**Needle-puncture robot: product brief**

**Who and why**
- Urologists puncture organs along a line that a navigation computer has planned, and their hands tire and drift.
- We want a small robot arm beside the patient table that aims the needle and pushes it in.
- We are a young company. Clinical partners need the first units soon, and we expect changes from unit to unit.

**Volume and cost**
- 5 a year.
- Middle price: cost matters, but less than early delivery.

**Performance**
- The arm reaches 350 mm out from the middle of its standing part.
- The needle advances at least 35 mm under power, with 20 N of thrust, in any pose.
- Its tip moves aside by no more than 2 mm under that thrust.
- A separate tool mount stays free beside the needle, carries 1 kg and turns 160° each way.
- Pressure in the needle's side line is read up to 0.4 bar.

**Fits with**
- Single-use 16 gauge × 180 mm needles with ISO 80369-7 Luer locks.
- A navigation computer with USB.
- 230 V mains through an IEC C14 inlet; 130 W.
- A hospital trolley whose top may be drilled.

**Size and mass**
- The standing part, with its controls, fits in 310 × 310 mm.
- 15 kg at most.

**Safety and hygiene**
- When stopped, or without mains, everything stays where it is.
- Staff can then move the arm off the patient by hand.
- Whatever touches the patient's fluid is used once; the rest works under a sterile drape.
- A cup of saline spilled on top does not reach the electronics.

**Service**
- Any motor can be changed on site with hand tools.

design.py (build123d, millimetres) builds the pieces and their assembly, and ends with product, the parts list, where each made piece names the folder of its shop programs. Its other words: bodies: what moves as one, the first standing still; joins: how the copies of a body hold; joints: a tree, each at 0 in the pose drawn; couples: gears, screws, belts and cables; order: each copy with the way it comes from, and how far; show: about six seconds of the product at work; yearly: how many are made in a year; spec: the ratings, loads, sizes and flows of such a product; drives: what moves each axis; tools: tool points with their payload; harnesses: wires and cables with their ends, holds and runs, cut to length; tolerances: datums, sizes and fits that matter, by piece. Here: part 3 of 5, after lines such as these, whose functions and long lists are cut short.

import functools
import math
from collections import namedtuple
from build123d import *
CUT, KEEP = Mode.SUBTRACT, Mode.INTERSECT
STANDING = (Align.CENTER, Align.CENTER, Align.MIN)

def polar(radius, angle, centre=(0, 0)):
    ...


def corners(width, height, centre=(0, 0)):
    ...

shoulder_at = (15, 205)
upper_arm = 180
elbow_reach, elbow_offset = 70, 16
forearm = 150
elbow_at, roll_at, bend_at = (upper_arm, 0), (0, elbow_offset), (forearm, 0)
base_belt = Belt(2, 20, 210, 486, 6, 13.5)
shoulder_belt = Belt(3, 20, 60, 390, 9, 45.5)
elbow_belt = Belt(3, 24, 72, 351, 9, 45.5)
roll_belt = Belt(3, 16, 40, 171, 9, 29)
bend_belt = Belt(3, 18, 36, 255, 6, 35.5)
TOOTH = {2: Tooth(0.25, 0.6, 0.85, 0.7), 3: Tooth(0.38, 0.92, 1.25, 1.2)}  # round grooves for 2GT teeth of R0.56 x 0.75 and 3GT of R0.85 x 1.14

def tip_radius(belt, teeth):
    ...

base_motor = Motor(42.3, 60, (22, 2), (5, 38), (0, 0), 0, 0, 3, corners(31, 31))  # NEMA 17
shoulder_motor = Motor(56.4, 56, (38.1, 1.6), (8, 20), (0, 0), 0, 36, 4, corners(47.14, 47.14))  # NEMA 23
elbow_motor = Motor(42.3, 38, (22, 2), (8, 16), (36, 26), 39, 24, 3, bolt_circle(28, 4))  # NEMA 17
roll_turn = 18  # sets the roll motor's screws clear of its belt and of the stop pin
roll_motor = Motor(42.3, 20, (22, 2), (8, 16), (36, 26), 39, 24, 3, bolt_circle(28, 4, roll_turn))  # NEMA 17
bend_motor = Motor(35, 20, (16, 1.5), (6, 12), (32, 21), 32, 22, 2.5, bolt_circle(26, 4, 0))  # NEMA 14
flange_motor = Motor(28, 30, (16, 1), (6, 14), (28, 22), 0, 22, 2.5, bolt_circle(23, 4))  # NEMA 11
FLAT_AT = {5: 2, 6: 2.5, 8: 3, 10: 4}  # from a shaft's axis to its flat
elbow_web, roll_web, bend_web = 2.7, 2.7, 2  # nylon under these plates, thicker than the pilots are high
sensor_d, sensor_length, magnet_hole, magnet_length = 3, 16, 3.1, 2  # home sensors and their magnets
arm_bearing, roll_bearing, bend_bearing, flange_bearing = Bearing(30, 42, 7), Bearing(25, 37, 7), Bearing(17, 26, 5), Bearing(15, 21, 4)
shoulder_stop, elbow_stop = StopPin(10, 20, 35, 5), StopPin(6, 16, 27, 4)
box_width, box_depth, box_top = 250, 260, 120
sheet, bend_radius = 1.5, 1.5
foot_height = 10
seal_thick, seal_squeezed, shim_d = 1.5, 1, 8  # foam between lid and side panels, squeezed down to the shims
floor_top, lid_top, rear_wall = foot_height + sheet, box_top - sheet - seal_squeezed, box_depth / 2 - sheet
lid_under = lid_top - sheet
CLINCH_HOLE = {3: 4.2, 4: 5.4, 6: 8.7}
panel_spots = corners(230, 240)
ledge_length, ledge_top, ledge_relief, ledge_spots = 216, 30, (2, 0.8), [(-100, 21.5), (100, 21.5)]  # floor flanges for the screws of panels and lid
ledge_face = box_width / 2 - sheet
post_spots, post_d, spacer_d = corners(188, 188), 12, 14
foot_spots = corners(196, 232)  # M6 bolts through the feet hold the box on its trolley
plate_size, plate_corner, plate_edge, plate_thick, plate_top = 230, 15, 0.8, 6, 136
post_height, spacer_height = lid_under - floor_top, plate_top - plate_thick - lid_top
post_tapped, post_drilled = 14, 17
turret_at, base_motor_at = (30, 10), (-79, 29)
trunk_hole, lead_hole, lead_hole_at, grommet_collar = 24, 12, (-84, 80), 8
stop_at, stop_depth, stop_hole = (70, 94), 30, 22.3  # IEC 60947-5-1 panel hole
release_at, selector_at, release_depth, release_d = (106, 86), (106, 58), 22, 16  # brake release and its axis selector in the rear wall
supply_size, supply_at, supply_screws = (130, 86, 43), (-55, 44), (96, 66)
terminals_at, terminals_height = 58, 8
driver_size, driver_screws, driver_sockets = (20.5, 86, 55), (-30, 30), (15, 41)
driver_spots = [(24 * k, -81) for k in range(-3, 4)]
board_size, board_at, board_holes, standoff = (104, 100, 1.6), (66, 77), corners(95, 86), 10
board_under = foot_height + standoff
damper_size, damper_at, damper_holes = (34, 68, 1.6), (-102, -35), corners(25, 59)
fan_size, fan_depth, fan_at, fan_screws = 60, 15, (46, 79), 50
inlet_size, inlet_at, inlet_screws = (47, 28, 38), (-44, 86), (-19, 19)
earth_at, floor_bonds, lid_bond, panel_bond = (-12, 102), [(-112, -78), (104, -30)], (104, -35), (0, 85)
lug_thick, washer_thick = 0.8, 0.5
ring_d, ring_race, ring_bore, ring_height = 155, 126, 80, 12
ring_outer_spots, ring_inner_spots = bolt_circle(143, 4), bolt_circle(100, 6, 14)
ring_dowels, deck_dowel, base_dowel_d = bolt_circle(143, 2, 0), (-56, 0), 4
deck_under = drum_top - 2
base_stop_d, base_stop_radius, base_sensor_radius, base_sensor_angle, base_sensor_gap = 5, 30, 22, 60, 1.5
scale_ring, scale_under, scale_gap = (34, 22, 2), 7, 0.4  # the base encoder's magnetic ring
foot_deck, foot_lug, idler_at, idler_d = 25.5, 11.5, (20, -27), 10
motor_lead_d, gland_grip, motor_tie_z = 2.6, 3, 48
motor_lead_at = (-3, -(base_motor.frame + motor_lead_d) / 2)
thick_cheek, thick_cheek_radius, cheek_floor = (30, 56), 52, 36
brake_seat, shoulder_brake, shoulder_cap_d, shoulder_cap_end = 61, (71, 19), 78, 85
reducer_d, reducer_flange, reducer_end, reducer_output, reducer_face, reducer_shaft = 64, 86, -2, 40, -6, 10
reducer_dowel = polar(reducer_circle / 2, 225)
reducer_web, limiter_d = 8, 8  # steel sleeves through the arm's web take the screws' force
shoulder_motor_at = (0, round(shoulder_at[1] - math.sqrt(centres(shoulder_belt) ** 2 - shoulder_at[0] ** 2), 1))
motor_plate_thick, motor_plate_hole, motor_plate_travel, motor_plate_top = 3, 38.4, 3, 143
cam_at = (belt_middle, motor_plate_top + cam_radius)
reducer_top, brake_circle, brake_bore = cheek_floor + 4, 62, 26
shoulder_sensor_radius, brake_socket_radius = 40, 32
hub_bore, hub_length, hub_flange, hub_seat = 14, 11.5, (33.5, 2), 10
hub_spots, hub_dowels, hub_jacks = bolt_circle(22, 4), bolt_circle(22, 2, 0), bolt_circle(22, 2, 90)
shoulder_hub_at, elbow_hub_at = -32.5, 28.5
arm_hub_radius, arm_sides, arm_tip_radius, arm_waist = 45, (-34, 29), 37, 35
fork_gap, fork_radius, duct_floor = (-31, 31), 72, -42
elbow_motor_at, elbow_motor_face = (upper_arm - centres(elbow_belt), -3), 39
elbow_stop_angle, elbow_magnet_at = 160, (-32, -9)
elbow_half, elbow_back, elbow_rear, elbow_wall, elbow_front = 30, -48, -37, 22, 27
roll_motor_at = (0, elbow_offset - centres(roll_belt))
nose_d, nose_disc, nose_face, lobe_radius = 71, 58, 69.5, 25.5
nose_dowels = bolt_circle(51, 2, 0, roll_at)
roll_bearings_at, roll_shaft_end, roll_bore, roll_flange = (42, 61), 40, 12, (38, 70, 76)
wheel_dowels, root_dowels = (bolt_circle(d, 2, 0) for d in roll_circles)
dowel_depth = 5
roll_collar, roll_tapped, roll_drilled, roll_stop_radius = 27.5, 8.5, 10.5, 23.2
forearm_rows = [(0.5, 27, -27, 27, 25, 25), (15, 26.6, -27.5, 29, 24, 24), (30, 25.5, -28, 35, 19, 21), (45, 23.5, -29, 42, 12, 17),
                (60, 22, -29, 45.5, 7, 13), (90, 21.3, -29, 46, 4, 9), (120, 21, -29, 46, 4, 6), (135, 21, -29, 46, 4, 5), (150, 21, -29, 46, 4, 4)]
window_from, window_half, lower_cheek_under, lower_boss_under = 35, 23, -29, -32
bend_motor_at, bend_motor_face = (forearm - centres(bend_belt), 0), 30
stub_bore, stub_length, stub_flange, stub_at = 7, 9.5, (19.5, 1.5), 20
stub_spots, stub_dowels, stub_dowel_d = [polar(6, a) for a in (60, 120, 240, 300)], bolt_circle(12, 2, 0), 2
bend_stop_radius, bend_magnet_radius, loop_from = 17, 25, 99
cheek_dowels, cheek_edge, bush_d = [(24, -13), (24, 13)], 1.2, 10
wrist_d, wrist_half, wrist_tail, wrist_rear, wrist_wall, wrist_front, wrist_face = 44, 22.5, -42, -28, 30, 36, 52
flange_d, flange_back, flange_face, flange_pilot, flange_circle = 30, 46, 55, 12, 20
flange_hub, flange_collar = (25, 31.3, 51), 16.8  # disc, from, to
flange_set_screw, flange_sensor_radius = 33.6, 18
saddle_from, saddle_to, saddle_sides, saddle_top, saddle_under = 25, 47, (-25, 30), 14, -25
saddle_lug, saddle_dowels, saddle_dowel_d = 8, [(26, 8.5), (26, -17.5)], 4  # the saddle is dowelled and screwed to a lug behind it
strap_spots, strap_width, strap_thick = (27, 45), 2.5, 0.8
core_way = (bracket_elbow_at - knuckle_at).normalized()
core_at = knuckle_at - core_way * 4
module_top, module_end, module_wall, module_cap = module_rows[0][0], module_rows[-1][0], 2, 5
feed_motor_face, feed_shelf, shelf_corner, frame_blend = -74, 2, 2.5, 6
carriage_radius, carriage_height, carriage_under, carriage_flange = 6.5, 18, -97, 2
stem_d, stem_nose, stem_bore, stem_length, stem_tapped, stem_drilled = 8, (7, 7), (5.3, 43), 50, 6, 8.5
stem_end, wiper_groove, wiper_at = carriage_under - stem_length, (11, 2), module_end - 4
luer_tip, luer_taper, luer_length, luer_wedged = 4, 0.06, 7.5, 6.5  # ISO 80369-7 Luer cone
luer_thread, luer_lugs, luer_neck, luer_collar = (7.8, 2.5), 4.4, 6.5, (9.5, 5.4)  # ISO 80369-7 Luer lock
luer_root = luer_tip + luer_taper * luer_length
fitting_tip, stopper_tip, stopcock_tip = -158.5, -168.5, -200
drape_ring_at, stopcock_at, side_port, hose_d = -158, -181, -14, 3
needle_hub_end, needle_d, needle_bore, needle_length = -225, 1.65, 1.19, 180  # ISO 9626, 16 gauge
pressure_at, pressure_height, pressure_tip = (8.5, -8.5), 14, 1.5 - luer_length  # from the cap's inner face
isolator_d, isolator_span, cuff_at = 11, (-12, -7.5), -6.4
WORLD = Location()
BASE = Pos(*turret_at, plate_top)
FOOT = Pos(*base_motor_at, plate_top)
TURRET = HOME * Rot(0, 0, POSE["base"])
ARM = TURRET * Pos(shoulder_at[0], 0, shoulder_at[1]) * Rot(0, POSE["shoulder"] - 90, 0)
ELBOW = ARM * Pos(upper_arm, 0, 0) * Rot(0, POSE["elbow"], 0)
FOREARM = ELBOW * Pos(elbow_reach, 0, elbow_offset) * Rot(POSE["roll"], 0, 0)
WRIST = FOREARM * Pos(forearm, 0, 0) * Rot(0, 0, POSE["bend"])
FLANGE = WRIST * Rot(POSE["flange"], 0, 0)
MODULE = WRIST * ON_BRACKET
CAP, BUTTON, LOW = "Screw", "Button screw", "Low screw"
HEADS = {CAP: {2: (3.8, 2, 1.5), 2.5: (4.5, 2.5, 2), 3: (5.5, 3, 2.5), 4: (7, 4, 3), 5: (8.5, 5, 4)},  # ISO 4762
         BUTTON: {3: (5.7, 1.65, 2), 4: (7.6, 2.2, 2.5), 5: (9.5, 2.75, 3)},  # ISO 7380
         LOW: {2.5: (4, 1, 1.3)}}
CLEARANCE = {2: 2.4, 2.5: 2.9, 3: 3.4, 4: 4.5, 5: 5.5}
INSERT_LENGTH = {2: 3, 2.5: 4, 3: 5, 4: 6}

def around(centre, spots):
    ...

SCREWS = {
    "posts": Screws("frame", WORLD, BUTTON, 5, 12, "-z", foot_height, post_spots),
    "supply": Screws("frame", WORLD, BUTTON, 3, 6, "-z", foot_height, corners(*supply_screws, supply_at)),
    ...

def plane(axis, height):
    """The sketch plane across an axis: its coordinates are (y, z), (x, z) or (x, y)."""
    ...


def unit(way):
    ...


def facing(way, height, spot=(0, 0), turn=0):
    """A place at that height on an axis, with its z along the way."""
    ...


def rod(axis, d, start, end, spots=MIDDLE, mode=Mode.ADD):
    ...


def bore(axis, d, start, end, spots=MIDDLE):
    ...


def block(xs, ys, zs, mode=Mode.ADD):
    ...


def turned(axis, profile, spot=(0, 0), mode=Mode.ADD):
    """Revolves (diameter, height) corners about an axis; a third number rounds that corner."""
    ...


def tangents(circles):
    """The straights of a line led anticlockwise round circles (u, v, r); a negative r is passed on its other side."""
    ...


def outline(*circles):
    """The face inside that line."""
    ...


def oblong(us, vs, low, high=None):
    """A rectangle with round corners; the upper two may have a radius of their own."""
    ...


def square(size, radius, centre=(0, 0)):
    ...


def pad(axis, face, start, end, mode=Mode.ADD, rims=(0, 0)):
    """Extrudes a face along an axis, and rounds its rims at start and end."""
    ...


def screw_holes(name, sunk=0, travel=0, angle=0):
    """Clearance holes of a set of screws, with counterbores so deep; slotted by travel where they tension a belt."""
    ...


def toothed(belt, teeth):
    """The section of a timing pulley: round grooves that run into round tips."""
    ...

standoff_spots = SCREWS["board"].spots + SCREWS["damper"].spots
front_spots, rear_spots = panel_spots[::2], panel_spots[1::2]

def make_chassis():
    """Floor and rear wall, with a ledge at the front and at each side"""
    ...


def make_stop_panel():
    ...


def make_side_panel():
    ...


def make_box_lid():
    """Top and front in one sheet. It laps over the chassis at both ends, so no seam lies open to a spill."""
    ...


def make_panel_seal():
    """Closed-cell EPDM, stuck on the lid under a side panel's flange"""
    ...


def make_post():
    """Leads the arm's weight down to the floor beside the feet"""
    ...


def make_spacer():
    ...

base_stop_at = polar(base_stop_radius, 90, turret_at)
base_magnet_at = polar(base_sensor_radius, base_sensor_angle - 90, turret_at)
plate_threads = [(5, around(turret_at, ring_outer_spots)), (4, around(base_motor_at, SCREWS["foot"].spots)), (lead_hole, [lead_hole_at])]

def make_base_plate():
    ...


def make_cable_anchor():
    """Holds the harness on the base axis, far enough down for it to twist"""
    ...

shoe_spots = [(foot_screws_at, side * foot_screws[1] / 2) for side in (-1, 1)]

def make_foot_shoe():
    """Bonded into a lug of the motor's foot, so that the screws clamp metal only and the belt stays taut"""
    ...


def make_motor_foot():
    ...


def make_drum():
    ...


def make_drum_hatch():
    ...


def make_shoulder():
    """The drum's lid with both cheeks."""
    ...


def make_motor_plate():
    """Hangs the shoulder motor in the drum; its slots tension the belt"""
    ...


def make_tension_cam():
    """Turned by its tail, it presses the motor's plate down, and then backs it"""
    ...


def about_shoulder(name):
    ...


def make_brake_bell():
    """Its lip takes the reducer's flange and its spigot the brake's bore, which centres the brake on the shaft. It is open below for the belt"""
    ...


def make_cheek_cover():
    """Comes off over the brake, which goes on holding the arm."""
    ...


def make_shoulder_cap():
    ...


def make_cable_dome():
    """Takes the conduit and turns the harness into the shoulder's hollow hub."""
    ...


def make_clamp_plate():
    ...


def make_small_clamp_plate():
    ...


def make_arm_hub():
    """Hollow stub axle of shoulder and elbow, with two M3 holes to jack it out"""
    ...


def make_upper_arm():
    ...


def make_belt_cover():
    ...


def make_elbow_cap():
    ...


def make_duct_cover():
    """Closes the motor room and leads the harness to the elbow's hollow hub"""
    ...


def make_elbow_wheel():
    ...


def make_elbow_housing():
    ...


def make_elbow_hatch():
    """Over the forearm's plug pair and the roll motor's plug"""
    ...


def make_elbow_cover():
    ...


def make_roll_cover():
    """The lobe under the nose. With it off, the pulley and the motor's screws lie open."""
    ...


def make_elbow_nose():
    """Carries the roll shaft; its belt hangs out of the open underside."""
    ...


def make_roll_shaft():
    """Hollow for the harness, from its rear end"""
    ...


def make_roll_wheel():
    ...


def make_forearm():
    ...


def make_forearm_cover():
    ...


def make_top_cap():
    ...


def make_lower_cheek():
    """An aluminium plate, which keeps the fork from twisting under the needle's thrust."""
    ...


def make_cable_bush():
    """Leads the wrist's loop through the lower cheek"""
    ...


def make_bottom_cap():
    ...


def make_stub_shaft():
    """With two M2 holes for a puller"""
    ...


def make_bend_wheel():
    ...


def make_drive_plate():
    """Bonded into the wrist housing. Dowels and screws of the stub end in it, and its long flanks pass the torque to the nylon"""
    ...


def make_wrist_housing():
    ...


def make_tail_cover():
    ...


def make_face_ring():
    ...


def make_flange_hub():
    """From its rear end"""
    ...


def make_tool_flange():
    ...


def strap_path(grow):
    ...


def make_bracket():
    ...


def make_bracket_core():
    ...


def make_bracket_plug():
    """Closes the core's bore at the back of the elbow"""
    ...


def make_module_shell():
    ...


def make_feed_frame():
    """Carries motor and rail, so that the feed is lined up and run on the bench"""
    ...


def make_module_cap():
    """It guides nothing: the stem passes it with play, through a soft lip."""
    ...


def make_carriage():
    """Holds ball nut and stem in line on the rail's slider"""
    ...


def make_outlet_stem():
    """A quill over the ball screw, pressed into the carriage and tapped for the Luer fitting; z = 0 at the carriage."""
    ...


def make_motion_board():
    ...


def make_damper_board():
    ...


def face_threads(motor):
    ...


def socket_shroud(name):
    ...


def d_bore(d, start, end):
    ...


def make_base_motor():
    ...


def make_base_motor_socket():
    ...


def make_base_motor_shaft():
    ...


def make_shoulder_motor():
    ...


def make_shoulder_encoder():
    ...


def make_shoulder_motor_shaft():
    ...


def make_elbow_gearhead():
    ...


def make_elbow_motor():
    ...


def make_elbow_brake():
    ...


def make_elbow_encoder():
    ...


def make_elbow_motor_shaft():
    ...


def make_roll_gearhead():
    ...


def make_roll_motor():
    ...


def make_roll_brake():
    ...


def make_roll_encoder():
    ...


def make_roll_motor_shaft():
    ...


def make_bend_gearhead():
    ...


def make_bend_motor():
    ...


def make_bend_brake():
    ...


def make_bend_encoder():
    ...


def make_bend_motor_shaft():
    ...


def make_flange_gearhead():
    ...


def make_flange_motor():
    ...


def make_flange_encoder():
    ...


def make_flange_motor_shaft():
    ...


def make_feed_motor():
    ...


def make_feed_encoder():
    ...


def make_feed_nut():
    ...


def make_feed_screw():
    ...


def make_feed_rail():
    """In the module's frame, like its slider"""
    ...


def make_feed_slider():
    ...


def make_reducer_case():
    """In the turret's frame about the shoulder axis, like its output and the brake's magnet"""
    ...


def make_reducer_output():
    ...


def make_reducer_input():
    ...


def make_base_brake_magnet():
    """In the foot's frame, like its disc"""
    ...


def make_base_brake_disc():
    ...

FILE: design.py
def make_brake_magnet():
    d, height = shoulder_brake
    with BuildPart() as magnet:
        turned("y", [(brake_bore, brake_seat), (d, brake_seat), (d, brake_seat + height, 0.5), (brake_bore, brake_seat + height), (brake_bore, brake_seat + 16.2),
                     (54.4, brake_seat + 16.2), (54.4, brake_seat + 12.8), (brake_bore, brake_seat + 12.8)])
        bore("y", CLEARANCE[3], brake_seat, brake_seat + height, about_shoulder("brake") + about_shoulder("shoulder cap"))
        socket_shroud("brake")
    return magnet.part


def make_brake_disc():
    with BuildPart() as disc:
        rod("z", 20, brake_seat + 6, brake_seat + 18)
        rod("z", 54, brake_seat + 13, brake_seat + 16)
        d_bore(reducer_shaft, brake_seat, brake_seat + 20)
    return disc.part


# Stock pulleys: belt, teeth, bore, hub (d, length; negative toward the motor) and the set screw's height, from the belt's edge
Pulley = namedtuple("Pulley", "belt teeth bore hub screw")
PULLEYS = {"base": Pulley(base_belt, base_belt.small, base_motor.shaft[0], (16, 7), 10.5),
           "shoulder": Pulley(shoulder_belt, shoulder_belt.small, shoulder_motor.shaft[0], (18, -5), -3.6),
           "reducer": Pulley(shoulder_belt, shoulder_belt.large, reducer_shaft, (22, 6), 13),
           "elbow": Pulley(elbow_belt, elbow_belt.small, elbow_motor.shaft[0], (16, -3), 5),
           "roll": Pulley(roll_belt, roll_belt.small, roll_motor.shaft[0], (14, -3), 4.5),
           "bend": Pulley(bend_belt, bend_belt.small, bend_motor.shaft[0], (12, -2.5), 3.5)}
set_screw_length = 3


def pulley(name):
    belt, teeth, d, (hub, reach), screw = PULLEYS[name]
    rim = 2 * tip_radius(belt, teeth) + (3 if teeth == belt.small else -3)
    with BuildPart() as wheel:
        pad("z", toothed(belt, teeth), -0.3, belt.width + 0.3)
        rod("z", rim, -1, -0.3)
        if name != "roll":  # the roll belt slides on from the front
            rod("z", rim, belt.width + 0.3, belt.width + 1)
        rod("z", hub, *((belt.width + 1, belt.width + 1 + reach) if reach > 0 else (reach - 1, -1)))
        d_bore(d, -10, 20)
        bore("x", 3, 0, rim, [(0, screw)])
    return wheel.part


def make_base_pulley():
    return pulley("base")


def make_shoulder_pulley():
    return pulley("shoulder")


def make_reducer_pulley():
    return pulley("reducer")


def make_elbow_pulley():
    return pulley("elbow")


def make_roll_pulley():
    return pulley("roll")


def make_bend_pulley():
    return pulley("bend")


def timing_belt(belt, axis, small_at, large_at, idlers=()):
    """Teeth are drawn on the free spans only"""
    tooth = TOOTH[belt.pitch]
    wheels = [(*small_at, tip_radius(belt, belt.small)), *[(*spot, -idler_d / 2 - tooth.back) for spot in idlers], (*large_at, tip_radius(belt, belt.large))]
    with BuildPart() as band:
        with BuildSketch(plane(axis, belt.edge)):
            add(outline(*[(u, v, r + tooth.back) for u, v, r in wheels]))
            add(outline(*wheels), mode=CUT)
            for start, end in ((Vector(a), Vector(b)) for a, b in tangents(wheels)):
                spots = [start + (end - start).normalized() * run for run in range(10, int((end - start).length) - 9, belt.pitch)]
                if spots:
                    with Locations(*spots):
                        Circle(0.85 * tooth.depth)
        extrude(amount=belt.width, dir=unit(axis))
    return band.part


def make_base_belt():
    return timing_belt(base_belt, "z", base_motor_at, turret_at, around(base_motor_at, [idler_at]))


def make_shoulder_belt():
    return timing_belt(shoulder_belt, "y", shoulder_motor_at, shoulder_at)


def make_elbow_belt():
    return timing_belt(elbow_belt, "y", elbow_motor_at, elbow_at)


def make_roll_belt():
    return timing_belt(roll_belt, "x", roll_motor_at, roll_at)


def make_bend_belt():
    return timing_belt(bend_belt, "z", bend_motor_at, bend_at)


# ---- Bearings

def tube(outside, inside, length, edge=0):
    with BuildPart() as ring:
        Cylinder(outside / 2, length, align=STANDING)
        if edge:
            chamfer(ring.edges().filter_by(GeomType.CIRCLE), edge)
        if inside:
            Hole(inside / 2)
    return ring.part


def race(bearing):
    return bearing.bore + 0.32 * (bearing.outside - bearing.bore)


def inner_ring(bearing):
    d, width = bearing.bore, bearing.width
    with BuildPart() as ring:
        turned("z", [(d + 0.6, 0), (race(bearing), 0), (race(bearing), width), (d + 0.6, width), (d, width - 0.3), (d, 0.3)])
    return ring.part


def outer_ring(bearing):
    return tube(bearing.outside, race(bearing) + 0.4, bearing.width, 0.3)


def make_slewing_outer_ring():
    with BuildPart() as ring:
        turned("z", [(ring_race + 0.4, 0), (ring_d, 0, 0.5), (ring_d, ring_height - 0.8, 1), (ring_race + 0.4, ring_height - 0.8),
                     (ring_race + 0.4, 8.2), (ring_race + 4.8, 6), (ring_race + 0.4, 3.8)])
        screw_holes("outer race", 6)
        bore("z", base_dowel_d, 0, 7, ring_dowels)
    return ring.part


def make_slewing_inner_ring():
    with BuildPart() as ring:
        turned("z", [(ring_bore, 0.8), (ring_race, 0.8), (ring_race, 4), (ring_race + 4, 6), (ring_race, 8), (ring_race, ring_height), (ring_bore, ring_height)])
        bore("z", 5, 0, ring_height, ring_inner_spots)
    return ring.part


def make_encoder_head():
    """Reads the ring under the drum"""
    with BuildPart() as head:
        turned("z", [(trunk_hole + 1, 0), (scale_ring[0] + 1, 0), (scale_ring[0] + 1, scale_under - scale_gap), (trunk_hole + 1, scale_under - scale_gap)])
        block((-8, 8), (0, scale_ring[0]), (0, scale_under), KEEP)
    return head.part


def make_idler_sleeve():
    return tube(5.2, 3, SCREWS["idler"].seat - SCREWS["idler"].top)


def make_idler_roller():
    return tube(idler_d, 5.5, 8, 0.3)


# ---- Electrics in the box

def make_power_supply():
    length, width, height = supply_size
    with BuildPart() as supply:
        Box(*supply_size, align=STANDING)
        with Locations((0, 0, height)), GridLocations(8, 26, 12, 3):
            Box(3, 20, 2, mode=CUT)
        for side in (-1, 1):  # terminal blocks
            block((side * terminals_at - 5, side * terminals_at + 5), (-20, 20), (height, height + terminals_height))
        bore("z", 3, 0, 6, corners(*supply_screws))
    return supply.part


def stepper_driver(inputs, outputs):
    width, length, height = driver_size
    with BuildPart() as driver:
        Box(*driver_size, align=STANDING)
        with Locations((0, 0, height)), GridLocations(1, 7, 1, 11):
            Box(width - 6, 3, 6, mode=CUT)
        socket_shroud(inputs)
        socket_shroud(outputs)
        bore("z", 3, 0, 6, [(0, v) for v in driver_screws])
    return driver.part


def make_stepper_driver():
    return stepper_driver("driver bus", "driver motor")


def make_base_driver():
    return stepper_driver("driver steps", "driver base")


def make_fan():
    with BuildPart() as fan:
        pad("y", square(fan_size, 4), -fan_depth, 0)
        turned("y", [(26, -fan_depth), (57, -fan_depth), (57, 0), (26, 0)], mode=CUT)
        with Locations(*[Rot(0, 360 * k / 7, 0) * Pos(20.5, -fan_depth / 2, 0) * Rot(50, 0, 0) for k in range(7)]):
            Box(17, 13, 1)
        bore("y", 4, -fan_depth, 0, corners(fan_screws, fan_screws))
    return fan.part


def make_mains_inlet():
    width, height, depth = inlet_size
    with BuildPart() as inlet:
        pad("y", oblong((-25, 25), (-23, 23), 4), 0, 3)
        pad("y", oblong((-width / 2, width / 2), (-height / 2, height / 2), 1.5), -depth, 0)
        pad("y", oblong((-21, 3), (-8, 8), 1, 4), -14, 3, CUT)  # IEC 60320 C14
        block((10, 20), (3, 6), (-9, 9))
        bore("y", CLEARANCE[3], 0, 3, [(0, v) for v in inlet_screws])
    return inlet.part


def make_stop_switch():
    """The panel's outer face lies at x = 0."""
    with BuildPart() as switch:
        turned("x", [(0, -stop_depth), (21, -stop_depth), (21, -14), (22, -14), (22, 0), (27, 0), (27, 3, 1), (14.4, 3), (14.4, -8), (0, -8)])
        block((0.2 - sheet, 0), (-1.6, 1.6), (10, 12.8))
    return switch.part


def make_stop_button():
    with BuildPart() as button:
        turned("x", [(0, -4), (14, -4), (14, 7), (24, 7, 1), (24, 18, 3), (0, 18)])
    return button.part


def make_stop_nut():
    return hex_nut(22, 27, 4)


def make_release_button():
    """The rear wall's outer face lies at z = 0."""
    with BuildPart() as button:
        turned("z", [(0, -release_depth), (release_d - 1, -release_depth), (release_d - 1, -10), (release_d, -10), (release_d, 0), (release_d + 4, 0),
                     (release_d + 4, 5, 1), (release_d - 2, 5), (release_d - 2, 2.5), (0, 2.5)])
    return button.part


def make_axis_selector():
    """Picks the one brake that the release button frees."""
    with BuildPart() as switch:
        turned("z", [(0, -release_depth), (release_d - 1, -release_depth), (release_d - 1, -10), (release_d, -10), (release_d, 0), (release_d + 4, 0),
                     (release_d + 4, 3, 1), (0, 3)])
        pad("z", oblong((-2, 2), (-8, 8), 1.5), 3, 13)
    return switch.part


def make_lead_gland():
    """Seals the base motor's lead in the plate, whose top lies at z = 0."""
    with BuildPart() as gland:
        add(hex_nut(lead_hole, 15, 3.5))
        turned("z", [(7, -8), (lead_hole, -8), (lead_hole, 5), (15, 5), (15, 16, 4), (gland_grip, 16), (gland_grip, 10), (7, 10)])
    return gland.part


def grommet(hole):
    """For the lid's sheet, which lies on z = 0. Its collar stands above a spill."""
    with BuildPart() as ring:
        turned("z", [(hole - 6, -2, 0.8), (hole + 4, -2, 0.8), (hole + 4, 0), (hole, 0), (hole, sheet), (hole + 4, sheet), (hole + 4, sheet + 2, 0.8),
                     (hole - 2, sheet + 2), (hole - 2, sheet + grommet_collar, 0.8), (hole - 6, sheet + grommet_collar, 0.8)])
    return ring.part


def make_rubber_foot():
    with BuildPart() as foot:
        Cone(8, 10, foot_height, align=(Align.CENTER, Align.CENTER, Align.MAX))
        Hole(3.3)
    return foot.part


# ---- Sterile goods and ties

def make_strap():
    with BuildPart() as strap:
        pad("x", strap_path(strap_thick), -strap_width / 2, strap_width / 2)
        with Locations(Pos(0, -20, 17) * Rot(19, 0, 0)):
            Box(strap_width + 2, 5, 4.5)
        pad("x", strap_path(0), -strap_width, strap_width, CUT)
    return strap.part


def make_motor_tie():
    with BuildPart() as tie:
        with Locations(Pos(-18.5, -19.5, 0) * Rot(0, 0, 45)):
            Box(4.5, 5, strap_width + 2)
        for grow, mode in ((strap_thick, Mode.ADD), (0, CUT)):
            with BuildSketch() as loop:
                Rectangle(base_motor.frame + 2 * grow, base_motor.frame + 2 * grow)
                Circle(0.6 * base_motor.frame + grow, mode=KEEP)
                add(outline((*motor_lead_at, motor_lead_d / 2 + grow), *[(x, 2 - base_motor.frame / 2, 2 + grow) for x in (13.5, -13.5)]))
            extrude(loop.sketch, amount=strap_width if mode == CUT else strap_width / 2, both=True, mode=mode)
    return tie.part


def o_ring(inside, cord):
    with BuildPart() as ring:
        Torus((inside + cord) / 2, cord / 2)
    return ring.part


def make_wiper_ring():
    """A soft lip that drags less than 1 N"""
    d, height = wiper_groove
    with BuildPart() as wiper:
        turned("z", [(d, 0), (d, height), (d - 1.4, height), (d - 1.4, 1.2), (stem_d - 0.1, 0.4), (stem_d - 0.1, 0.1), (d - 1.4, 0.6), (d - 1.4, 0)])
    return wiper.part


def make_pressure_sensor():
    """Its Luer lock lies sunk in the cap; from the cap's inner face"""
    with BuildPart() as sensor:
        male_lock(pressure_tip, pressure_height)
        bore("z", 1.2, pressure_tip, 3)
    return sensor.part


def make_pressure_isolator():
    """A slack, closed diaphragm passes the pressure of air or liquid alike, and nothing else. It is drawn flat"""
    low, high = isolator_span
    middle = (low + high) / 2
    with BuildPart() as dome:
        turned("z", [(0, high), (isolator_d, high, 0.8), (isolator_d, low, 1.5), (0, low)])
        female_lock(pressure_tip, high)
        for side, port in ((-1, low), (1, pressure_tip)):
            bore("z", isolator_d - 1.6, middle + side * 0.15, middle + side * 1.55)
            bore("z", 2, middle + side, port)
    return dome.part


def luer_cone(tip, mode=Mode.ADD):
    """ISO 80369-7, pointing down."""
    turned("z", [(0, tip), (luer_tip, tip), (luer_root, tip + luer_length), (0, tip + luer_length)], mode=mode)


def male_lock(tip, top):
    """The cone in its threaded collar, under a body that reaches up to top."""
    (d, depth), root = luer_collar, tip + luer_length
    turned("z", [(0, top), (d, top, 0.5), (d, root - depth), (luer_thread[0], root - depth), (luer_thread[0], root), (0, root)])
    luer_cone(tip)


def female_lock(tip, bottom):
    """The socket for the cone with that tip, with the lugs that its collar draws in."""
    mouth = tip + luer_wedged
    rod("z", luer_neck, bottom, mouth)
    rod("z", luer_thread[0], mouth - luer_lugs, mouth)
    luer_cone(tip, CUT)


def make_luer_fitting():
    with BuildPart() as fitting:
        male_lock(fitting_tip, stem_end)
        rod("z", 5, stem_end, stem_end + 4.5)
        for side in (-1, 1):  # spanner flats
            block((side * 4, side * 6), (-5, 5), (stem_end - 3, stem_end), CUT)
    return fitting.part


def make_luer_stopper():
    """Closed between its two locks: it keeps the patient's fluid off the stem."""
    root = stopper_tip + luer_length
    with BuildPart() as stopper:
        male_lock(stopper_tip, root + 1.5)
        female_lock(fitting_tip, root)
    return stopper.part


def make_stopcock():
    with BuildPart() as body:
        male_lock(stopcock_tip, stopcock_at - 6)
        rod("x", 9.5, -5.5, 5.5, [(0, stopcock_at)])
        rod("y", 6, side_port, 0, [(0, stopcock_at)])
        female_lock(stopper_tip, stopcock_at - 7)
        bore("z", 2, stopcock_tip, stopper_tip)
        bore("y", 2, side_port, 0, [(0, stopcock_at)])
        bore("y", hose_d + 0.2, side_port, side_port + 4, [(0, stopcock_at)])  # the side line comes bonded in
        bore("x", 6, -6, 6, [(0, stopcock_at)])
    return body.part


def make_stopcock_handle():
    with BuildPart() as handle:
        rod("x", 6, -5.5, 5.5)
        rod("x", 9, 5.5, 11)
        pad("x", oblong((-10, 10), (-2.5, 2.5), 1.5), 6.5, 11.5)
        pad("x", oblong((-2, 2), (-11, 0), 1.5), 6.5, 11.5)
        bore("z", 2, -4, 4)
        bore("y", 2, -4, 0)
    return handle.part


def make_needle_hub():
    top = stopcock_tip + luer_wedged
    with BuildPart() as hub:
        turned("z", [(0, top - 5), (9, top - 5, 0.5), (9, top - 8), (7.5, top - 10), (7.5, top - 14), (9, top - 15), (8, top - 23), (4.5, top - 25), (3.5, needle_hub_end), (0, needle_hub_end)])
        female_lock(stopcock_tip, top - 6)
        bore("z", needle_d, needle_hub_end, top)
    return hub.part


def make_needle():
    tip = needle_hub_end - needle_length
    with BuildPart() as needle:
        rod("z", needle_d, tip, needle_hub_end + 10)
        bore("z", needle_bore, tip, needle_hub_end + 10)
        split(bisect_by=Plane((0, 0, tip + 2), z_dir=(math.cos(math.radians(19)), 0, math.sin(math.radians(19)))))
    return needle.part


# ---- Standard fasteners

def screw(head, d, length):
    across, height, key = HEADS[head][d]
    crown = [(across, height - 0.1 * d), (across - 0.2 * d, height)] if head == CAP else [(across, 0.15 * height), (0.88 * across, 0.5 * height), (0.55 * across, height)]
    with BuildPart() as bolt:
        turned("z", [(0, -length), (0.76 * d, -length), (d, 0.12 * d - length), (d, 0), (across, 0), *crown, (0, height)])
        with BuildSketch(Plane.XY.offset(height)):
            RegularPolygon(key / 2, 6, major_radius=False)
        extrude(amount=-0.55 * height, mode=CUT)
    return bolt.part


def set_screw(d, length):
    with BuildPart() as grub:
        turned("z", [(0, -length), (0.76 * d, -length), (d, 0.12 * d - length), (d, 0), (0, 0)])
        with BuildSketch():
            RegularPolygon(d / 4, 6, major_radius=False)
        extrude(amount=-d / 2, mode=CUT)
    return grub.part


def insert(d):
    with BuildPart() as bush:
        turned("z", [(d, 0), (d + 1, 0), (d + 1, -INSERT_LENGTH[d]), (d, -INSERT_LENGTH[d])])
    return bush.part


def clinch_nut(d, body, height):
    shank = CLINCH_HOLE[d]
    with BuildPart() as nut:
        turned("z", [(d, -0.9), (shank, -0.9), (shank, 0), (body, 0), (body, height), (d, height)])
    return nut.part


def hex_nut(d, key, height):
    with BuildPart() as nut:
        with BuildSketch():
            RegularPolygon(key / 2, 6, major_radius=False)
            Circle(d / 2, mode=CUT)
        extrude(amount=height)
    return nut.part


def thread(d, start, end, male=False, pitch=None):
    return {"male": male, "d": d, "pitch": pitch or {2: 0.4, 2.5: 0.45, 3: 0.5, 4: 0.7, 5: 0.8, 12: 1.5}[d], "from": list(start), "to": list(end)}


def screw_name(screws):
    return f"{screws.head} M{screws.d}x{screws.length}"


def screws_of(head, d, length):
    shape = screw(head, d, length)
    return [s.frame * facing(s.way, s.seat, spot) * shape for s in SCREWS.values() if (s.head, s.d, s.length) == (head, d, length) for spot in s.spots]


def inserts_of(d):
    shape = insert(d)
    return [s.frame * facing(s.way, s.top, spot) * shape for s in SCREWS.values() if s.host and s.d == d for spot in s.spots]


def each(shape, *places):
    return [place * shape for place in places]


# ---- Places of the drives' parts
BASE_MOTOR = FOOT * Pos(0, 0, foot_deck) * Rot(0, 180, 0)
SHOULDER_MOTOR = TURRET * facing("+y", cheek_floor, shoulder_motor_at)
REDUCER = TURRET * Pos(shoulder_at[0], 0, shoulder_at[1])
ELBOW_MOTOR = ARM * facing("+y", elbow_motor_face, elbow_motor_at)
ROLL_MOTOR = ELBOW * facing("+x", elbow_wall, roll_motor_at)
BEND_MOTOR = FOREARM * facing("+z", bend_motor_face, bend_motor_at)
FLANGE_MOTOR = WRIST * facing("+x", wrist_wall)
FEED_MOTOR = MODULE * facing("-z", feed_motor_face)
QUARTER = Rot(0, 0, -90)
PULLEY_PLACES = {"base": FOOT * Pos(0, 0, base_belt.edge + base_belt.width) * Rot(0, 180, 0),
                 "shoulder": TURRET * facing("+y", shoulder_belt.edge, shoulder_motor_at),
                 "reducer": REDUCER * facing("+y", shoulder_belt.edge),
                 "elbow": ARM * facing("+y", elbow_belt.edge, elbow_motor_at) * QUARTER,
                 "roll": ELBOW * facing("+x", roll_belt.edge, roll_motor_at),
                 "bend": FOREARM * facing("+z", bend_belt.edge, bend_motor_at) * QUARTER}
SET_SCREW_PLACES = [PULLEY_PLACES[name] * facing("+x", FLAT_AT[p.bore] + set_screw_length, (0, p.screw)) for name, p in PULLEYS.items()]
HUB_PLACES = [ARM * facing("-y", shoulder_hub_at), ELBOW * facing("-y", -elbow_hub_at), ELBOW * facing("+y", elbow_hub_at)]
ARM_BEARING_PLACES = [place * Pos(0, 0, hub_length - arm_bearing.width) for place in HUB_PLACES]
ROLL_BEARING_PLACES = [ELBOW * facing("+x", x, roll_at) for x in roll_bearings_at]
STUB_PLACES = [WRIST * facing("+z", stub_at), WRIST * facing("-z", -stub_at)]
BEND_BEARING_PLACES = [place * Pos(0, 0, stub_length - bend_bearing.width) for place in STUB_PLACES]
FLANGE_BEARING_PLACES = [WRIST * facing("+x", wrist_front + k * flange_bearing.width) for k in range(2)]
# Pairs of dowels, in the faces that they cross: roll wheel, forearm, nose and lower cheek
DOWEL_PLACES = [frame * facing(side, height, spot) for frame, side, height, spots in (
    (FOREARM, "+x", roll_shaft_end - elbow_reach, wheel_dowels), (FOREARM, "+x", roll_flange[2] - elbow_reach, root_dowels),
    (ELBOW, "+x", elbow_front, nose_dowels), (FOREARM, "+z", -window_half, cheek_dowels)) for spot in spots]
SHOULDER_STOP = REDUCER * facing("-y", arm_sides[0] + shoulder_stop.reach, polar(shoulder_stop.radius, 270))
ELBOW_STOP = ARM * facing("-y", elbow_stop.reach - elbow_half, polar(elbow_stop.radius, elbow_stop_angle, elbow_at))
STOP = Pos(box_width / 2, *stop_at)
RELEASE, SELECTOR = (facing("+y", box_depth / 2, spot) for spot in (release_at, selector_at))
PRESSURE_SENSOR = MODULE * Pos(*pressure_at, module_end)
PANEL_NUTS = [("+x", sheet - ledge_face, ledge_spots), ("-x", ledge_face - sheet, ledge_spots), ("+y", sheet - rear_wall, ledge_spots),
              ("-z", lid_under - sheet, rear_spots), ("-z", lid_under, front_spots)]
# Earth studs, from their sheet's outer face, and the lugs on each: inlet, floor left and right, lid, side panel, stop panel
EARTH_STUDS = [(Pos(*earth_at, foot_height), 2), (Pos(*floor_bonds[0], foot_height), 1), (Pos(*floor_bonds[1], foot_height), 2),
               (facing("-z", lid_top, lid_bond), 1), (facing("+x", -box_width / 2, panel_bond), 1), (facing("-x", box_width / 2, panel_bond), 1)]
# A home sensor's leads leave it at z = 0; a magnet's outer face lies at z = 0.
SENSOR_PLACES = [TURRET * facing("-z", base_sensor_gap + sensor_length, polar(base_sensor_radius, base_sensor_angle)),
                 REDUCER * facing("+z", 5 - shoulder_sensor_radius - sensor_length, (0, thick_cheek[0] + 3)),
                 ARM * facing("+x", upper_arm + elbow_magnet_at[0] + 4 - sensor_length, (fork_gap[0] - 3, elbow_magnet_at[1])),
                 ELBOW * facing("+x", nose_face - 0.5 - sensor_length, polar(roll_stop_radius, 90, roll_at)),
                 FOREARM * facing("+x", forearm - bend_magnet_radius + 3 - sensor_length, (0, window_half + 2.1)),
                 WRIST * facing("+x", wrist_face - 2 - sensor_length, (flange_sensor_radius, 0))]
MAGNET_PLACES = [facing("-z", plate_top, base_magnet_at), ARM * facing("-y", arm_sides[1], (1 - shoulder_sensor_radius, 0)),
                 ELBOW * facing("+y", -elbow_half, elbow_magnet_at), FOREARM * facing("+x", forearm_rows[0][0], (0, roll_stop_radius)),
                 WRIST * facing("-z", wrist_d / 2 - 0.2, (-bend_magnet_radius, 0)), FLANGE * facing("-y", flange_d / 2 - 0.1, (flange_back + 3, 0))]


if __name__ == "__main__":
    assembly = Compound(children=[
        WORLD * make_chassis(),  # Chassis-1
        WORLD * make_stop_panel(),  # Stop panel-1
        Rot(0, 0, 180) * make_side_panel(),  # Side panel-1
        WORLD * make_box_lid(),  # Box lid-1
        *each(make_panel_seal(), *[Pos(0, 0, lid_top) * Rot(0, 0, turn) for turn in (0, 180)]),  # Panel seal
        *each(tube(shim_d, 4.1, seal_squeezed), *[Pos(*spot, lid_top) for spot in panel_spots]),  # Shim
        *each(make_post(), *[Pos(*spot, floor_top) for spot in post_spots]),  # Post
        *each(make_spacer(), *[Pos(*spot, lid_top) for spot in post_spots]),  # Spacer
        *each(make_rubber_foot(), *[Pos(*spot, foot_height) for spot in foot_spots]),  # Rubber foot
        Pos(0, 0, plate_top) * make_base_plate(),  # Base plate-1
        Pos(*turret_at, 0) * make_cable_anchor(),  # Cable anchor-1
        Pos(*turret_at, lid_under) * grommet(trunk_hole),  # Trunk grommet-1
        Pos(*lead_hole_at, lid_under) * grommet(lead_hole),  # Lead grommet-1
        Pos(*lead_hole_at, plate_top) * make_lead_gland(),  # Lead gland-1
        Pos(*supply_at, floor_top) * make_power_supply(),  # Power supply-1
        Pos(*driver_spots[0], floor_top) * make_base_driver(),  # Base driver-1
        *each(make_stepper_driver(), *[Pos(*spot, floor_top) for spot in driver_spots[1:]]),  # Stepper driver
        Pos(*board_at, board_under) * make_motion_board(),  # Motion board-1
        Pos(*damper_at, board_under) * make_damper_board(),  # Damper board-1
        Pos(fan_at[0], rear_wall, fan_at[1]) * make_fan(),  # Fan-1
        Pos(inlet_at[0], box_depth / 2, inlet_at[1]) * make_mains_inlet(),  # Mains inlet-1
        STOP * make_stop_switch(),  # Stop switch-1
        STOP * make_stop_button(),  # Stop button-1
        STOP * facing("-x", -sheet) * make_stop_nut(),  # Stop nut-1
        RELEASE * make_release_button(),  # Release button-1
        SELECTOR * make_axis_selector(),  # Axis selector-1
        *each(hex_nut(release_d, 19, 3), *[facing("-y", rear_wall, spot) for spot in (release_at, selector_at)]),  # Release nut
        BASE * make_slewing_outer_ring(),  # Slewing outer ring-1
        TURRET * make_slewing_inner_ring(),  # Slewing inner ring-1
        FOOT * make_motor_foot(),  # Motor foot-1
        *each(make_foot_shoe(), *[FOOT * Pos(*spot) for spot in shoe_spots]),  # Foot shoe
        FOOT * make_base_brake_magnet(),  # Base brake magnet-1
        FOOT * Rot(0, 0, 180) * make_base_brake_disc(),  # Base brake disc-1
        BASE_MOTOR * make_base_motor(),  # Base motor-1
        BASE_MOTOR * make_base_motor_socket(),  # Base motor socket-1
        FOOT * Pos(0, 0, motor_tie_z) * make_motor_tie(),  # Motor tie-1
        BASE_MOTOR * make_base_motor_shaft(),  # Base motor shaft-1
        PULLEY_PLACES["base"] * make_base_pulley(),  # Base pulley-1
        FOOT * Pos(*idler_at, SCREWS["idler"].top) * make_idler_sleeve(),  # Idler sleeve-1
        FOOT * Pos(*idler_at, base_belt.edge - 1) * make_idler_roller(),  # Idler roller-1
        Pos(0, 0, plate_top) * make_base_belt(),  # Base belt-1
        TURRET * make_drum(),  # Drum-1
        TURRET * make_drum_hatch(),  # Drum hatch-1
        TURRET * Pos(0, 0, scale_under) * tube(*scale_ring),  # Encoder ring-1
        BASE * make_encoder_head(),  # Encoder head-1
        TURRET * make_shoulder(),  # Shoulder-1
        TURRET * facing("-y", cheek_floor + motor_plate_thick) * make_motor_plate(),  # Motor plate-1
        TURRET * facing("-y", cheek_floor + motor_plate_thick, cam_at) * make_tension_cam(),  # Tension cam-1
        SHOULDER_MOTOR * make_shoulder_motor(),  # Shoulder motor-1
        SHOULDER_MOTOR * make_shoulder_encoder(),  # Shoulder encoder-1
        SHOULDER_MOTOR * make_shoulder_motor_shaft(),  # Shoulder motor shaft-1
        PULLEY_PLACES["shoulder"] * make_shoulder_pulley(),  # Shoulder pulley-1
        PULLEY_PLACES["reducer"] * make_reducer_pulley(),  # Reducer pulley-1
        TURRET * make_shoulder_belt(),  # Shoulder belt-1
        REDUCER * make_reducer_case(),  # Reducer case-1
        REDUCER * facing("+y", 0) * make_reducer_input(),  # Reducer input-1
        ARM * make_reducer_output(),  # Reducer output-1
        REDUCER * make_brake_bell(),  # Brake bell-1
        REDUCER * make_brake_magnet(),  # Brake magnet-1
        REDUCER * facing("+y", 0) * make_brake_disc(),  # Brake disc-1
        TURRET * make_cheek_cover(),  # Cheek cover-1
        TURRET * make_shoulder_cap(),  # Shoulder cap-1
        TURRET * make_cable_dome(),  # Cable dome-1
        *each(make_arm_hub(), *HUB_PLACES),  # Arm hub
        *each(inner_ring(arm_bearing), *ARM_BEARING_PLACES),  # Arm bearing inner
        *each(outer_ring(arm_bearing), *ARM_BEARING_PLACES),  # Arm bearing outer
        ARM * make_upper_arm(),  # Upper arm-1

        *each(tube(limiter_d, 5.3, reducer_web, 0.3), *[ARM * facing("-y", reducer_face, spot) for spot in SCREWS["reducer output"].spots]),  # Clamp sleeve
        ARM * make_belt_cover(),  # Belt cover-1
        ARM * make_elbow_cap(),  # Elbow cap-1
        ARM * make_duct_cover(),  # Duct cover-1
        ELBOW_MOTOR * make_elbow_gearhead(),  # Elbow gearhead-1
        ELBOW_MOTOR * make_elbow_motor(),  # Elbow motor-1
        ELBOW_MOTOR * make_elbow_brake(),  # Elbow brake-1
        ELBOW_MOTOR * make_elbow_encoder(),  # Elbow encoder-1
        ELBOW_MOTOR * QUARTER * make_elbow_motor_shaft(),  # Elbow motor shaft-1
        PULLEY_PLACES["elbow"] * make_elbow_pulley(),  # Elbow pulley-1
        *each(make_clamp_plate(), ELBOW_MOTOR * Pos(0, 0, elbow_web), ROLL_MOTOR * Pos(0, 0, roll_web) * Rot(0, 0, roll_turn - 45)),  # Clamp plate
        BEND_MOTOR * Pos(0, 0, bend_web) * make_small_clamp_plate(),  # Small clamp plate-1
        ARM * make_elbow_belt(),  # Elbow belt-1
        ELBOW * make_elbow_wheel(),  # Elbow wheel-1
        ELBOW * make_elbow_housing(),  # Elbow housing-1
        ELBOW * make_elbow_cover(),  # Elbow cover-1
        ELBOW * make_elbow_hatch(),  # Elbow hatch-1
        ELBOW * make_elbow_nose(),  # Elbow nose-1
        ELBOW * make_roll_cover(),  # Roll cover-1
        ROLL_MOTOR * make_roll_gearhead(),  # Roll gearhead-1
        ROLL_MOTOR * make_roll_motor(),  # Roll motor-1
        ROLL_MOTOR * make_roll_brake(),  # Roll brake-1
        ROLL_MOTOR * make_roll_encoder(),  # Roll encoder-1
        ROLL_MOTOR * make_roll_motor_shaft(),  # Roll motor shaft-1
        PULLEY_PLACES["roll"] * make_roll_pulley(),  # Roll pulley-1
        ELBOW * make_roll_belt(),  # Roll belt-1
        *each(inner_ring(roll_bearing), *ROLL_BEARING_PLACES),  # Roll bearing inner
        *each(outer_ring(roll_bearing), *ROLL_BEARING_PLACES),  # Roll bearing outer
        FOREARM * facing("+x", roll_shaft_end - elbow_reach) * make_roll_shaft(),  # Roll shaft-1
        FOREARM * make_roll_wheel(),  # Roll wheel-1
        FOREARM * make_forearm(),  # Forearm-1
        FOREARM * make_forearm_cover(),  # Forearm cover-1
        FOREARM * make_lower_cheek(),  # Lower cheek-1
        FOREARM * make_cable_bush(),  # Cable bush-1
        FOREARM * make_top_cap(),  # Top cap-1
        FOREARM * make_bottom_cap(),  # Bottom cap-1
        BEND_MOTOR * make_bend_gearhead(),  # Bend gearhead-1
        BEND_MOTOR * make_bend_motor(),  # Bend motor-1
        BEND_MOTOR * make_bend_brake(),  # Bend brake-1
        BEND_MOTOR * make_bend_encoder(),  # Bend encoder-1
        BEND_MOTOR * QUARTER * make_bend_motor_shaft(),  # Bend motor shaft-1
        PULLEY_PLACES["bend"] * make_bend_pulley(),  # Bend pulley-1
        FOREARM * make_bend_belt(),  # Bend belt-1
        *each(inner_ring(bend_bearing), *BEND_BEARING_PLACES),  # Bend bearing inner
        *each(outer_ring(bend_bearing), *BEND_BEARING_PLACES),  # Bend bearing outer
        *each(make_stub_shaft(), *STUB_PLACES),  # Stub shaft
        WRIST * make_bend_wheel(),  # Bend wheel-1
        WRIST * make_wrist_housing(),  # Wrist housing-1
        WRIST * make_drive_plate(),  # Drive plate-1
        WRIST * make_tail_cover(),  # Tail cover-1
        WRIST * make_face_ring(),  # Face ring-1
        FLANGE_MOTOR * make_flange_gearhead(),  # Flange gearhead-1
        FLANGE_MOTOR * make_flange_motor(),  # Flange motor-1
        FLANGE_MOTOR * make_flange_encoder(),  # Flange encoder-1
        FLANGE * facing("+x", wrist_wall, turn=90) * make_flange_motor_shaft(),  # Flange motor shaft-1
        *each(inner_ring(flange_bearing), *FLANGE_BEARING_PLACES),  # Flange bearing inner
        *each(outer_ring(flange_bearing), *FLANGE_BEARING_PLACES),  # Flange bearing outer
        FLANGE * facing("+x", flange_hub[1]) * make_flange_hub(),  # Flange hub-1
        FLANGE * make_tool_flange(),  # Tool flange-1
        WRIST * make_bracket(),  # Bracket-1
        WRIST * Plane(core_at, z_dir=core_way).location * make_bracket_core(),  # Bracket core-1
        WRIST * make_bracket_plug(),  # Bracket plug-1
        *each(make_strap(), *[WRIST * Pos(x, 0, 0) for x in strap_spots]),  # Strap
        MODULE * make_module_shell(),  # Module shell-1
        MODULE * make_module_cap(),  # Module cap-1
        FEED_MOTOR * make_feed_motor(),  # Feed motor-1
        FEED_MOTOR * make_feed_encoder(),  # Feed encoder-1
        FEED_MOTOR * make_feed_screw(),  # Feed screw-1
        MODULE * Pos(0, 0, carriage_under + stem_nose[1]) * make_feed_nut(),  # Feed nut-1
        MODULE * make_feed_frame(),  # Feed frame-1
        MODULE * make_feed_rail(),  # Feed rail-1
        MODULE * make_feed_slider(),  # Feed slider-1
        MODULE * Pos(0, 0, carriage_under) * make_carriage(),  # Carriage-1
        MODULE * Pos(0, 0, carriage_under) * make_outlet_stem(),  # Outlet stem-1
        MODULE * Pos(0, 0, wiper_at) * make_wiper_ring(),  # Wiper ring-1
        MODULE * make_luer_fitting(),  # Luer fitting-1
        MODULE * make_luer_stopper(),  # Luer stopper-1
        *each(o_ring(luer_neck, 2), MODULE * Pos(0, 0, drape_ring_at), PRESSURE_SENSOR * Pos(0, 0, cuff_at)),  # Drape ring
        PRESSURE_SENSOR * make_pressure_sensor(),  # Pressure sensor-1
        PRESSURE_SENSOR * make_pressure_isolator(),  # Pressure isolator-1
        MODULE * make_stopcock(),  # Stopcock-1
        MODULE * Pos(0, 0, stopcock_at) * make_stopcock_handle(),  # Stopcock handle-1
        MODULE * make_needle_hub(),  # Needle hub-1
        MODULE * make_needle(),  # Needle-1
        *each(tube(sensor_d, 0, sensor_length, 0.3), *SENSOR_PLACES),  # Home sensor
        *each(tube(3, 0, 2), *MAGNET_PLACES),  # Home magnet
        Pos(*base_stop_at, plate_top - plate_thick) * tube(base_stop_d, 0, 16, 0.5),  # Dowel 5x16-1
        ARM * facing("+y", SCREWS["reducer output"].seat, reducer_dowel) * tube(5, 0, 16, 0.5),  # Dowel 5x16-2
        SHOULDER_STOP * tube(shoulder_stop.d, 0, shoulder_stop.length, 1),  # Dowel 10x20-1
        ELBOW_STOP * tube(elbow_stop.d, 0, elbow_stop.length, 0.6),  # Dowel 6x16-1
        *each(tube(4, 0, 30, 0.4), *[ELBOW * facing("+y", elbow_hub_at - 5, spot) for spot in hub_dowels]),  # Dowel 4x30
        ELBOW * facing("+x", nose_face - 6.5, polar(roll_stop_radius, 270, roll_at)) * tube(3, 0, 10, 0.3),  # Dowel 3x10-1
        FOREARM * facing("+z", wrist_half - 2.5, polar(bend_stop_radius, 180, bend_at)) * tube(3, 0, 10, 0.3),  # Dowel 3x10-2
        *each(tube(3, 0, 10, 0.3), *[place * Pos(0, 0, -dowel_depth) for place in DOWEL_PLACES]),  # Dowel 3x10
        *each(tube(base_dowel_d, 0, 12, 0.4), *[BASE * Pos(*spot, -plate_thick) for spot in ring_dowels], TURRET * facing("-z", deck_under + dowel_depth, deck_dowel)),  # Dowel 4x12
        *each(tube(2, 0, 20, 0.2), *[WRIST * facing("+z", stub_at - 4, spot) for spot in stub_dowels]),  # Dowel 2x20
        *each(tube(saddle_dowel_d, 0, 2 * saddle_lug, 0.4), *[WRIST * facing("+x", saddle_from - saddle_lug, spot) for spot in saddle_dowels]),  # Dowel 4x16
        *each(set_screw(3, set_screw_length), *SET_SCREW_PLACES),  # Set screw M3x3
        FLANGE * Pos(flange_set_screw, 0, FLAT_AT[flange_motor.shaft[0]] + 4) * set_screw(2.5, 4),  # Set screw M2.5x4-1
        *each(clinch_nut(4, 7.9, 2), *[facing(side, height, spot) for side, height, spots in PANEL_NUTS for spot in spots]),  # Clinch nut M4
        *each(clinch_nut(3, 6.3, 1.5), *[facing("-y", rear_wall, spot) for spot in SCREWS["inlet"].spots]),  # Clinch nut M3
        *each(tube(CLINCH_HOLE[3], 3, standoff), *[Pos(*spot, foot_height) for spot in standoff_spots]),  # Standoff
        *each(clinch_nut(6, 11, 4), *[Pos(*spot, floor_top) for spot in foot_spots]),  # Clinch nut M6
        *each(tube(4, 0, 12), *[place for place, _ in EARTH_STUDS]),  # Earth stud
        *each(tube(8, 4.3, washer_thick), *[place * Pos(0, 0, sheet + lugs * lug_thick) for place, lugs in EARTH_STUDS]),  # Earth washer
        *each(hex_nut(4, 7, 3.2), *[place * Pos(0, 0, sheet + lugs * lug_thick + washer_thick) for place, lugs in EARTH_STUDS]),  # Earth nut
        *inserts_of(2),  # Insert M2
        *inserts_of(2.5),  # Insert M2.5
        *inserts_of(3),  # Insert M3
        *inserts_of(4),  # Insert M4
        *screws_of(BUTTON, 3, 6),  # Button screw M3x6
        *screws_of(BUTTON, 3, 8),  # Button screw M3x8
        *screws_of(BUTTON, 3, 16),  # Button screw M3x16
        *screws_of(BUTTON, 3, 25),  # Button screw M3x25
        *screws_of(BUTTON, 4, 6),  # Button screw M4x6
        *screws_of(BUTTON, 4, 8),  # Button screw M4x8
        *screws_of(BUTTON, 4, 10),  # Button screw M4x10
        *screws_of(BUTTON, 5, 12),  # Button screw M5x12
        *screws_of(BUTTON, 5, 30),  # Button screw M5x30
        *screws_of(LOW, 2.5, 5),  # Low screw M2.5x5
        *screws_of(CAP, 2, 5),  # Screw M2x5
        *screws_of(CAP, 2, 6),  # Screw M2x6
        *screws_of(CAP, 2, 10),  # Screw M2x10
        *screws_of(CAP, 2, 14),  # Screw M2x14
        *screws_of(CAP, 2, 16),  # Screw M2x16
        *screws_of(CAP, 2, 20),  # Screw M2x20
        *screws_of(CAP, 2.5, 6),  # Screw M2.5x6
        *screws_of(CAP, 2.5, 10),  # Screw M2.5x10
        *screws_of(CAP, 2.5, 20),  # Screw M2.5x20
        *screws_of(CAP, 3, 6),  # Screw M3x6
        *screws_of(CAP, 3, 8),  # Screw M3x8
        *screws_of(CAP, 3, 12),  # Screw M3x12
        *screws_of(CAP, 3, 14),  # Screw M3x14
        *screws_of(CAP, 3, 16),  # Screw M3x16
        *screws_of(CAP, 3, 25),  # Screw M3x25
        *screws_of(CAP, 3, 30),  # Screw M3x30
        *screws_of(CAP, 3, 40),  # Screw M3x40
        *screws_of(CAP, 4, 8),  # Screw M4x8
        *screws_of(CAP, 4, 10),  # Screw M4x10
        *screws_of(CAP, 4, 14),  # Screw M4x14
        *screws_of(CAP, 4, 16),  # Screw M4x16
        *screws_of(CAP, 5, 12),  # Screw M5x12
        *screws_of(CAP, 5, 14),  # Screw M5x14
        *screws_of(CAP, 5, 16),  # Screw M5x16
    ])


# ---- The product

def point(frame, x, y, z):
    return [round(c, 3) for c in (frame * Pos(x, y, z)).position]


def way(frame, x, y, z):
    return [round(c, 6) for c in ((frame * Pos(x, y, z)).position - frame.position).normalized()]


def numbered(name_of):
    """The copies' names for each set of screws."""
    used, names = [], {}
    for key, screws in SCREWS.items():
        piece = name_of(screws)
        names[key] = [f"{piece}-{used.count(piece) + k + 1}" for k in range(len(screws.spots))] if piece else []
        used += [piece] * len(screws.spots)
    return names


SCREW_COPIES = numbered(screw_name)
INSERT_COPIES = numbered(lambda screws: screws.host and f"Insert M{screws.d}")


def copies(names):
    """Copies from a list with commas; a name without a number is the first copy."""
    return [name if name.rpartition("-")[2].isdigit() or name[0] == "@" else name + "-1" for name in names.split(", ")]


def several(name, first, last):
    return ", ".join(f"{name}-{k}" for k in range(first, last + 1))


def made(names, material, finish, **more):
    return {name: {"folder": name.lower().replace(" ", "_"), "material": material, "finish": finish, **more} for name in names.split(", ")}


def bought(label, **parts):
    """The parts of one bought unit: finish, material, grams and tapped holes."""
    return {name.replace("_", " "): {"bought": label, "finish": finish, "material": material, "grams": grams, **({"threads": threads[0]} if threads else {})}
            for name, (finish, material, grams, *threads) in parts.items()}


YELLOW, WHITE = "#f2cb4e paint", "#eef0f2 paint"
STEEL, BLACK_STEEL, ALUMINIUM, BLACK = ("steel", "steel"), ("blackened steel", "steel"), ("aluminium", "aluminium"), ("black plastic", "PBT-GF30 V0")
ALLOY = "aluminium 6061-T6"
DRIVER_THREADS = [thread(3, (0, v, 0), (0, v, 6)) for v in driver_screws]


def stock_pulley(name, grams):
    p = PULLEYS[name]
    rim = tip_radius(p.belt, p.teeth) - 1 if 0 < p.screw < p.belt.width else p.hub[0] / 2
    label = f"timing pulley {p.belt.pitch}GT, {p.teeth} teeth, D bore {p.bore}, hub {p.hub[0]}" + ", one flange" * (name == "roll")
    return bought(label, **{f"{name.capitalize()}_pulley": (*ALUMINIUM, grams, [thread(3, (rim, 0, p.screw), (FLAT_AT[p.bore], 0, p.screw))])})


def stock_belt(name, belt, grams):
    label = f"timing belt {belt.length}-{belt.pitch}GT-{belt.width}, glass cord"
    return bought(label, **{f"{name}_belt": ("black rubber", "rubber CR", grams)})


def lock_thread(tip, lugs):
    """A Luer lock's thread, on the socket's lugs or in the cone's collar."""
    top, length = (tip + luer_wedged, luer_lugs) if lugs else (tip + luer_length, luer_collar[1])
    return thread(luer_thread[0], (0, 0, top), (0, 0, top - length), lugs, luer_thread[1])


PIECES = {
    **made("Chassis, Side panel, Stop panel, Box lid", "steel DC01", WHITE),
    **made("Post", ALLOY, "aluminium", threads=[thread(5, (0, 0, 0), (0, 0, post_tapped)), thread(5, (0, 0, post_height), (0, 0, post_height - post_tapped))]),
    **made("Spacer", ALLOY, "black paint"),
    **made("Base plate", ALLOY, "black paint", threads=[thread(d, (*spot, 0), (*spot, -plate_thick)) for d, spots in plate_threads for spot in spots]),
    **made("Motor plate, Tension cam, Arm hub, Roll shaft, Flange hub, Foot shoe, Bend wheel, Feed frame, Brake bell, Drive plate", ALLOY, "aluminium"),
    **made("Panel seal", "foam", "#b8bcc0 plastic"),
    **made("Lower cheek", ALLOY, YELLOW),
    **made("Clamp plate, Small clamp plate, Bracket core", "stainless steel 304", "stainless steel"),
    **made("Stub shaft", "stainless steel 303", "stainless steel"),
    **made("Motor foot, Drum, Drum hatch, Shoulder, Cheek cover, Shoulder cap, Cable dome, Upper arm, Belt cover, Elbow cap, Duct cover, Elbow housing, Elbow cover, Elbow hatch, "
           "Elbow nose, Roll cover, Forearm, Forearm cover, Top cap, Bottom cap, Wrist housing, Tail cover, Face ring, Tool flange", "PA12", YELLOW),
    **made("Cable anchor, Cable bush, Elbow wheel, Roll wheel", "PA12", "white plastic"),
    **made("Bracket, Bracket plug, Module cap", "PA12", WHITE),
    **made("Module shell", "PA12", "#d2ad8a paint"),
    **made("Carriage", "brass C360", "brass"),
    **made("Outlet stem", "stainless steel 316", "stainless steel", threads=[thread(5, (0, 0, -stem_length), (0, 0, stem_tapped - stem_length))]),
    **made("Motion board, Damper board", "FR4", "green"),
    **bought("slewing ring bearing 80x155x12, four-point contact, aluminium rings with steel races and two dowel holes, sealed", Slewing_outer_ring=(*ALUMINIUM, 250),
             Slewing_inner_ring=(*ALUMINIUM, 280, [thread(5, (*spot, ring_height), (*spot, 0.8)) for spot in ring_inner_spots])),
    **bought("stepper motor NEMA 17 x 60, 0.6 N m, 1.5 A, shaft 5 x 38", Base_motor=(*STEEL, 495, face_threads(base_motor)), Base_motor_shaft=(*STEEL, 7),
             Base_motor_socket=("white plastic", "PA6", 0.4)),
    **bought("stepper motor NEMA 23 x 56, 1.2 N m, 2 A, with RS-485 encoder", Shoulder_motor=(*BLACK_STEEL, 690, face_threads(shoulder_motor)),
             Shoulder_encoder=(*BLACK, 15), Shoulder_motor_shaft=(*STEEL, 10)),
    **bought("planetary reducer size 64, 10:1, flange output, 24 N m, backlash 5 arcmin", Reducer_case=(*STEEL, 620), Reducer_input=(*STEEL, 60),
             Reducer_output=(*STEEL, 170, [thread(5, (x, reducer_face, z), (x, reducer_face + 10, z)) for x, z in SCREWS["reducer output"].spots])),
    **bought("spring-applied brake 39 x 14, 0.5 N m, 24 V 3 W, with leads", Base_brake_magnet=(*STEEL, 84), Base_brake_disc=(*BLACK_STEEL, 6)),
    **bought("spring-applied brake 71 x 19, 3.2 N m, 24 V 5 W", Brake_magnet=(*STEEL, 360), Brake_disc=(*BLACK_STEEL, 40)),
    **bought("stepper gear motor NEMA 17 x 38, 0.42 N m, 1.5 A, planetary gearbox 10:1 of 15 arcmin, brake 0.5 N m 24 V 3 W, RS-485 encoder",
             Elbow_gearhead=(*STEEL, 160, face_threads(elbow_motor)),
             Elbow_motor=(*BLACK_STEEL, 270), Elbow_brake=(*STEEL, 90), Elbow_encoder=(*BLACK, 6), Elbow_motor_shaft=(*STEEL, 9)),
    **bought("stepper gear motor NEMA 17 x 20, 0.15 N m, 1.2 A, strain wave gearbox size 8, 30:1, without backlash, brake 0.06 N m 24 V 2 W, RS-485 encoder",
             Roll_gearhead=(*STEEL, 160, face_threads(roll_motor)),
             Roll_motor=(*BLACK_STEEL, 135), Roll_brake=(*STEEL, 85), Roll_encoder=(*BLACK, 6), Roll_motor_shaft=(*STEEL, 9)),
    **bought("stepper gear motor NEMA 14 x 20, 0.075 N m, 0.6 A, strain wave gearbox size 8, 30:1, without backlash, brake 0.06 N m 24 V 2 W, RS-485 encoder",
             Bend_gearhead=(*BLACK_STEEL, 95, face_threads(bend_motor)),
             Bend_motor=(*BLACK_STEEL, 90), Bend_brake=(*BLACK_STEEL, 60), Bend_encoder=(*BLACK, 5), Bend_motor_shaft=(*STEEL, 4)),
    **bought("stepper gear motor NEMA 11 x 30, 0.06 N m, 0.6 A, planetary gearbox 10:1, RS-485 encoder", Flange_gearhead=(*STEEL, 70, face_threads(flange_motor)),
             Flange_motor=(*BLACK_STEEL, 105), Flange_encoder=(*BLACK, 5), Flange_motor_shaft=(*STEEL, 5)),
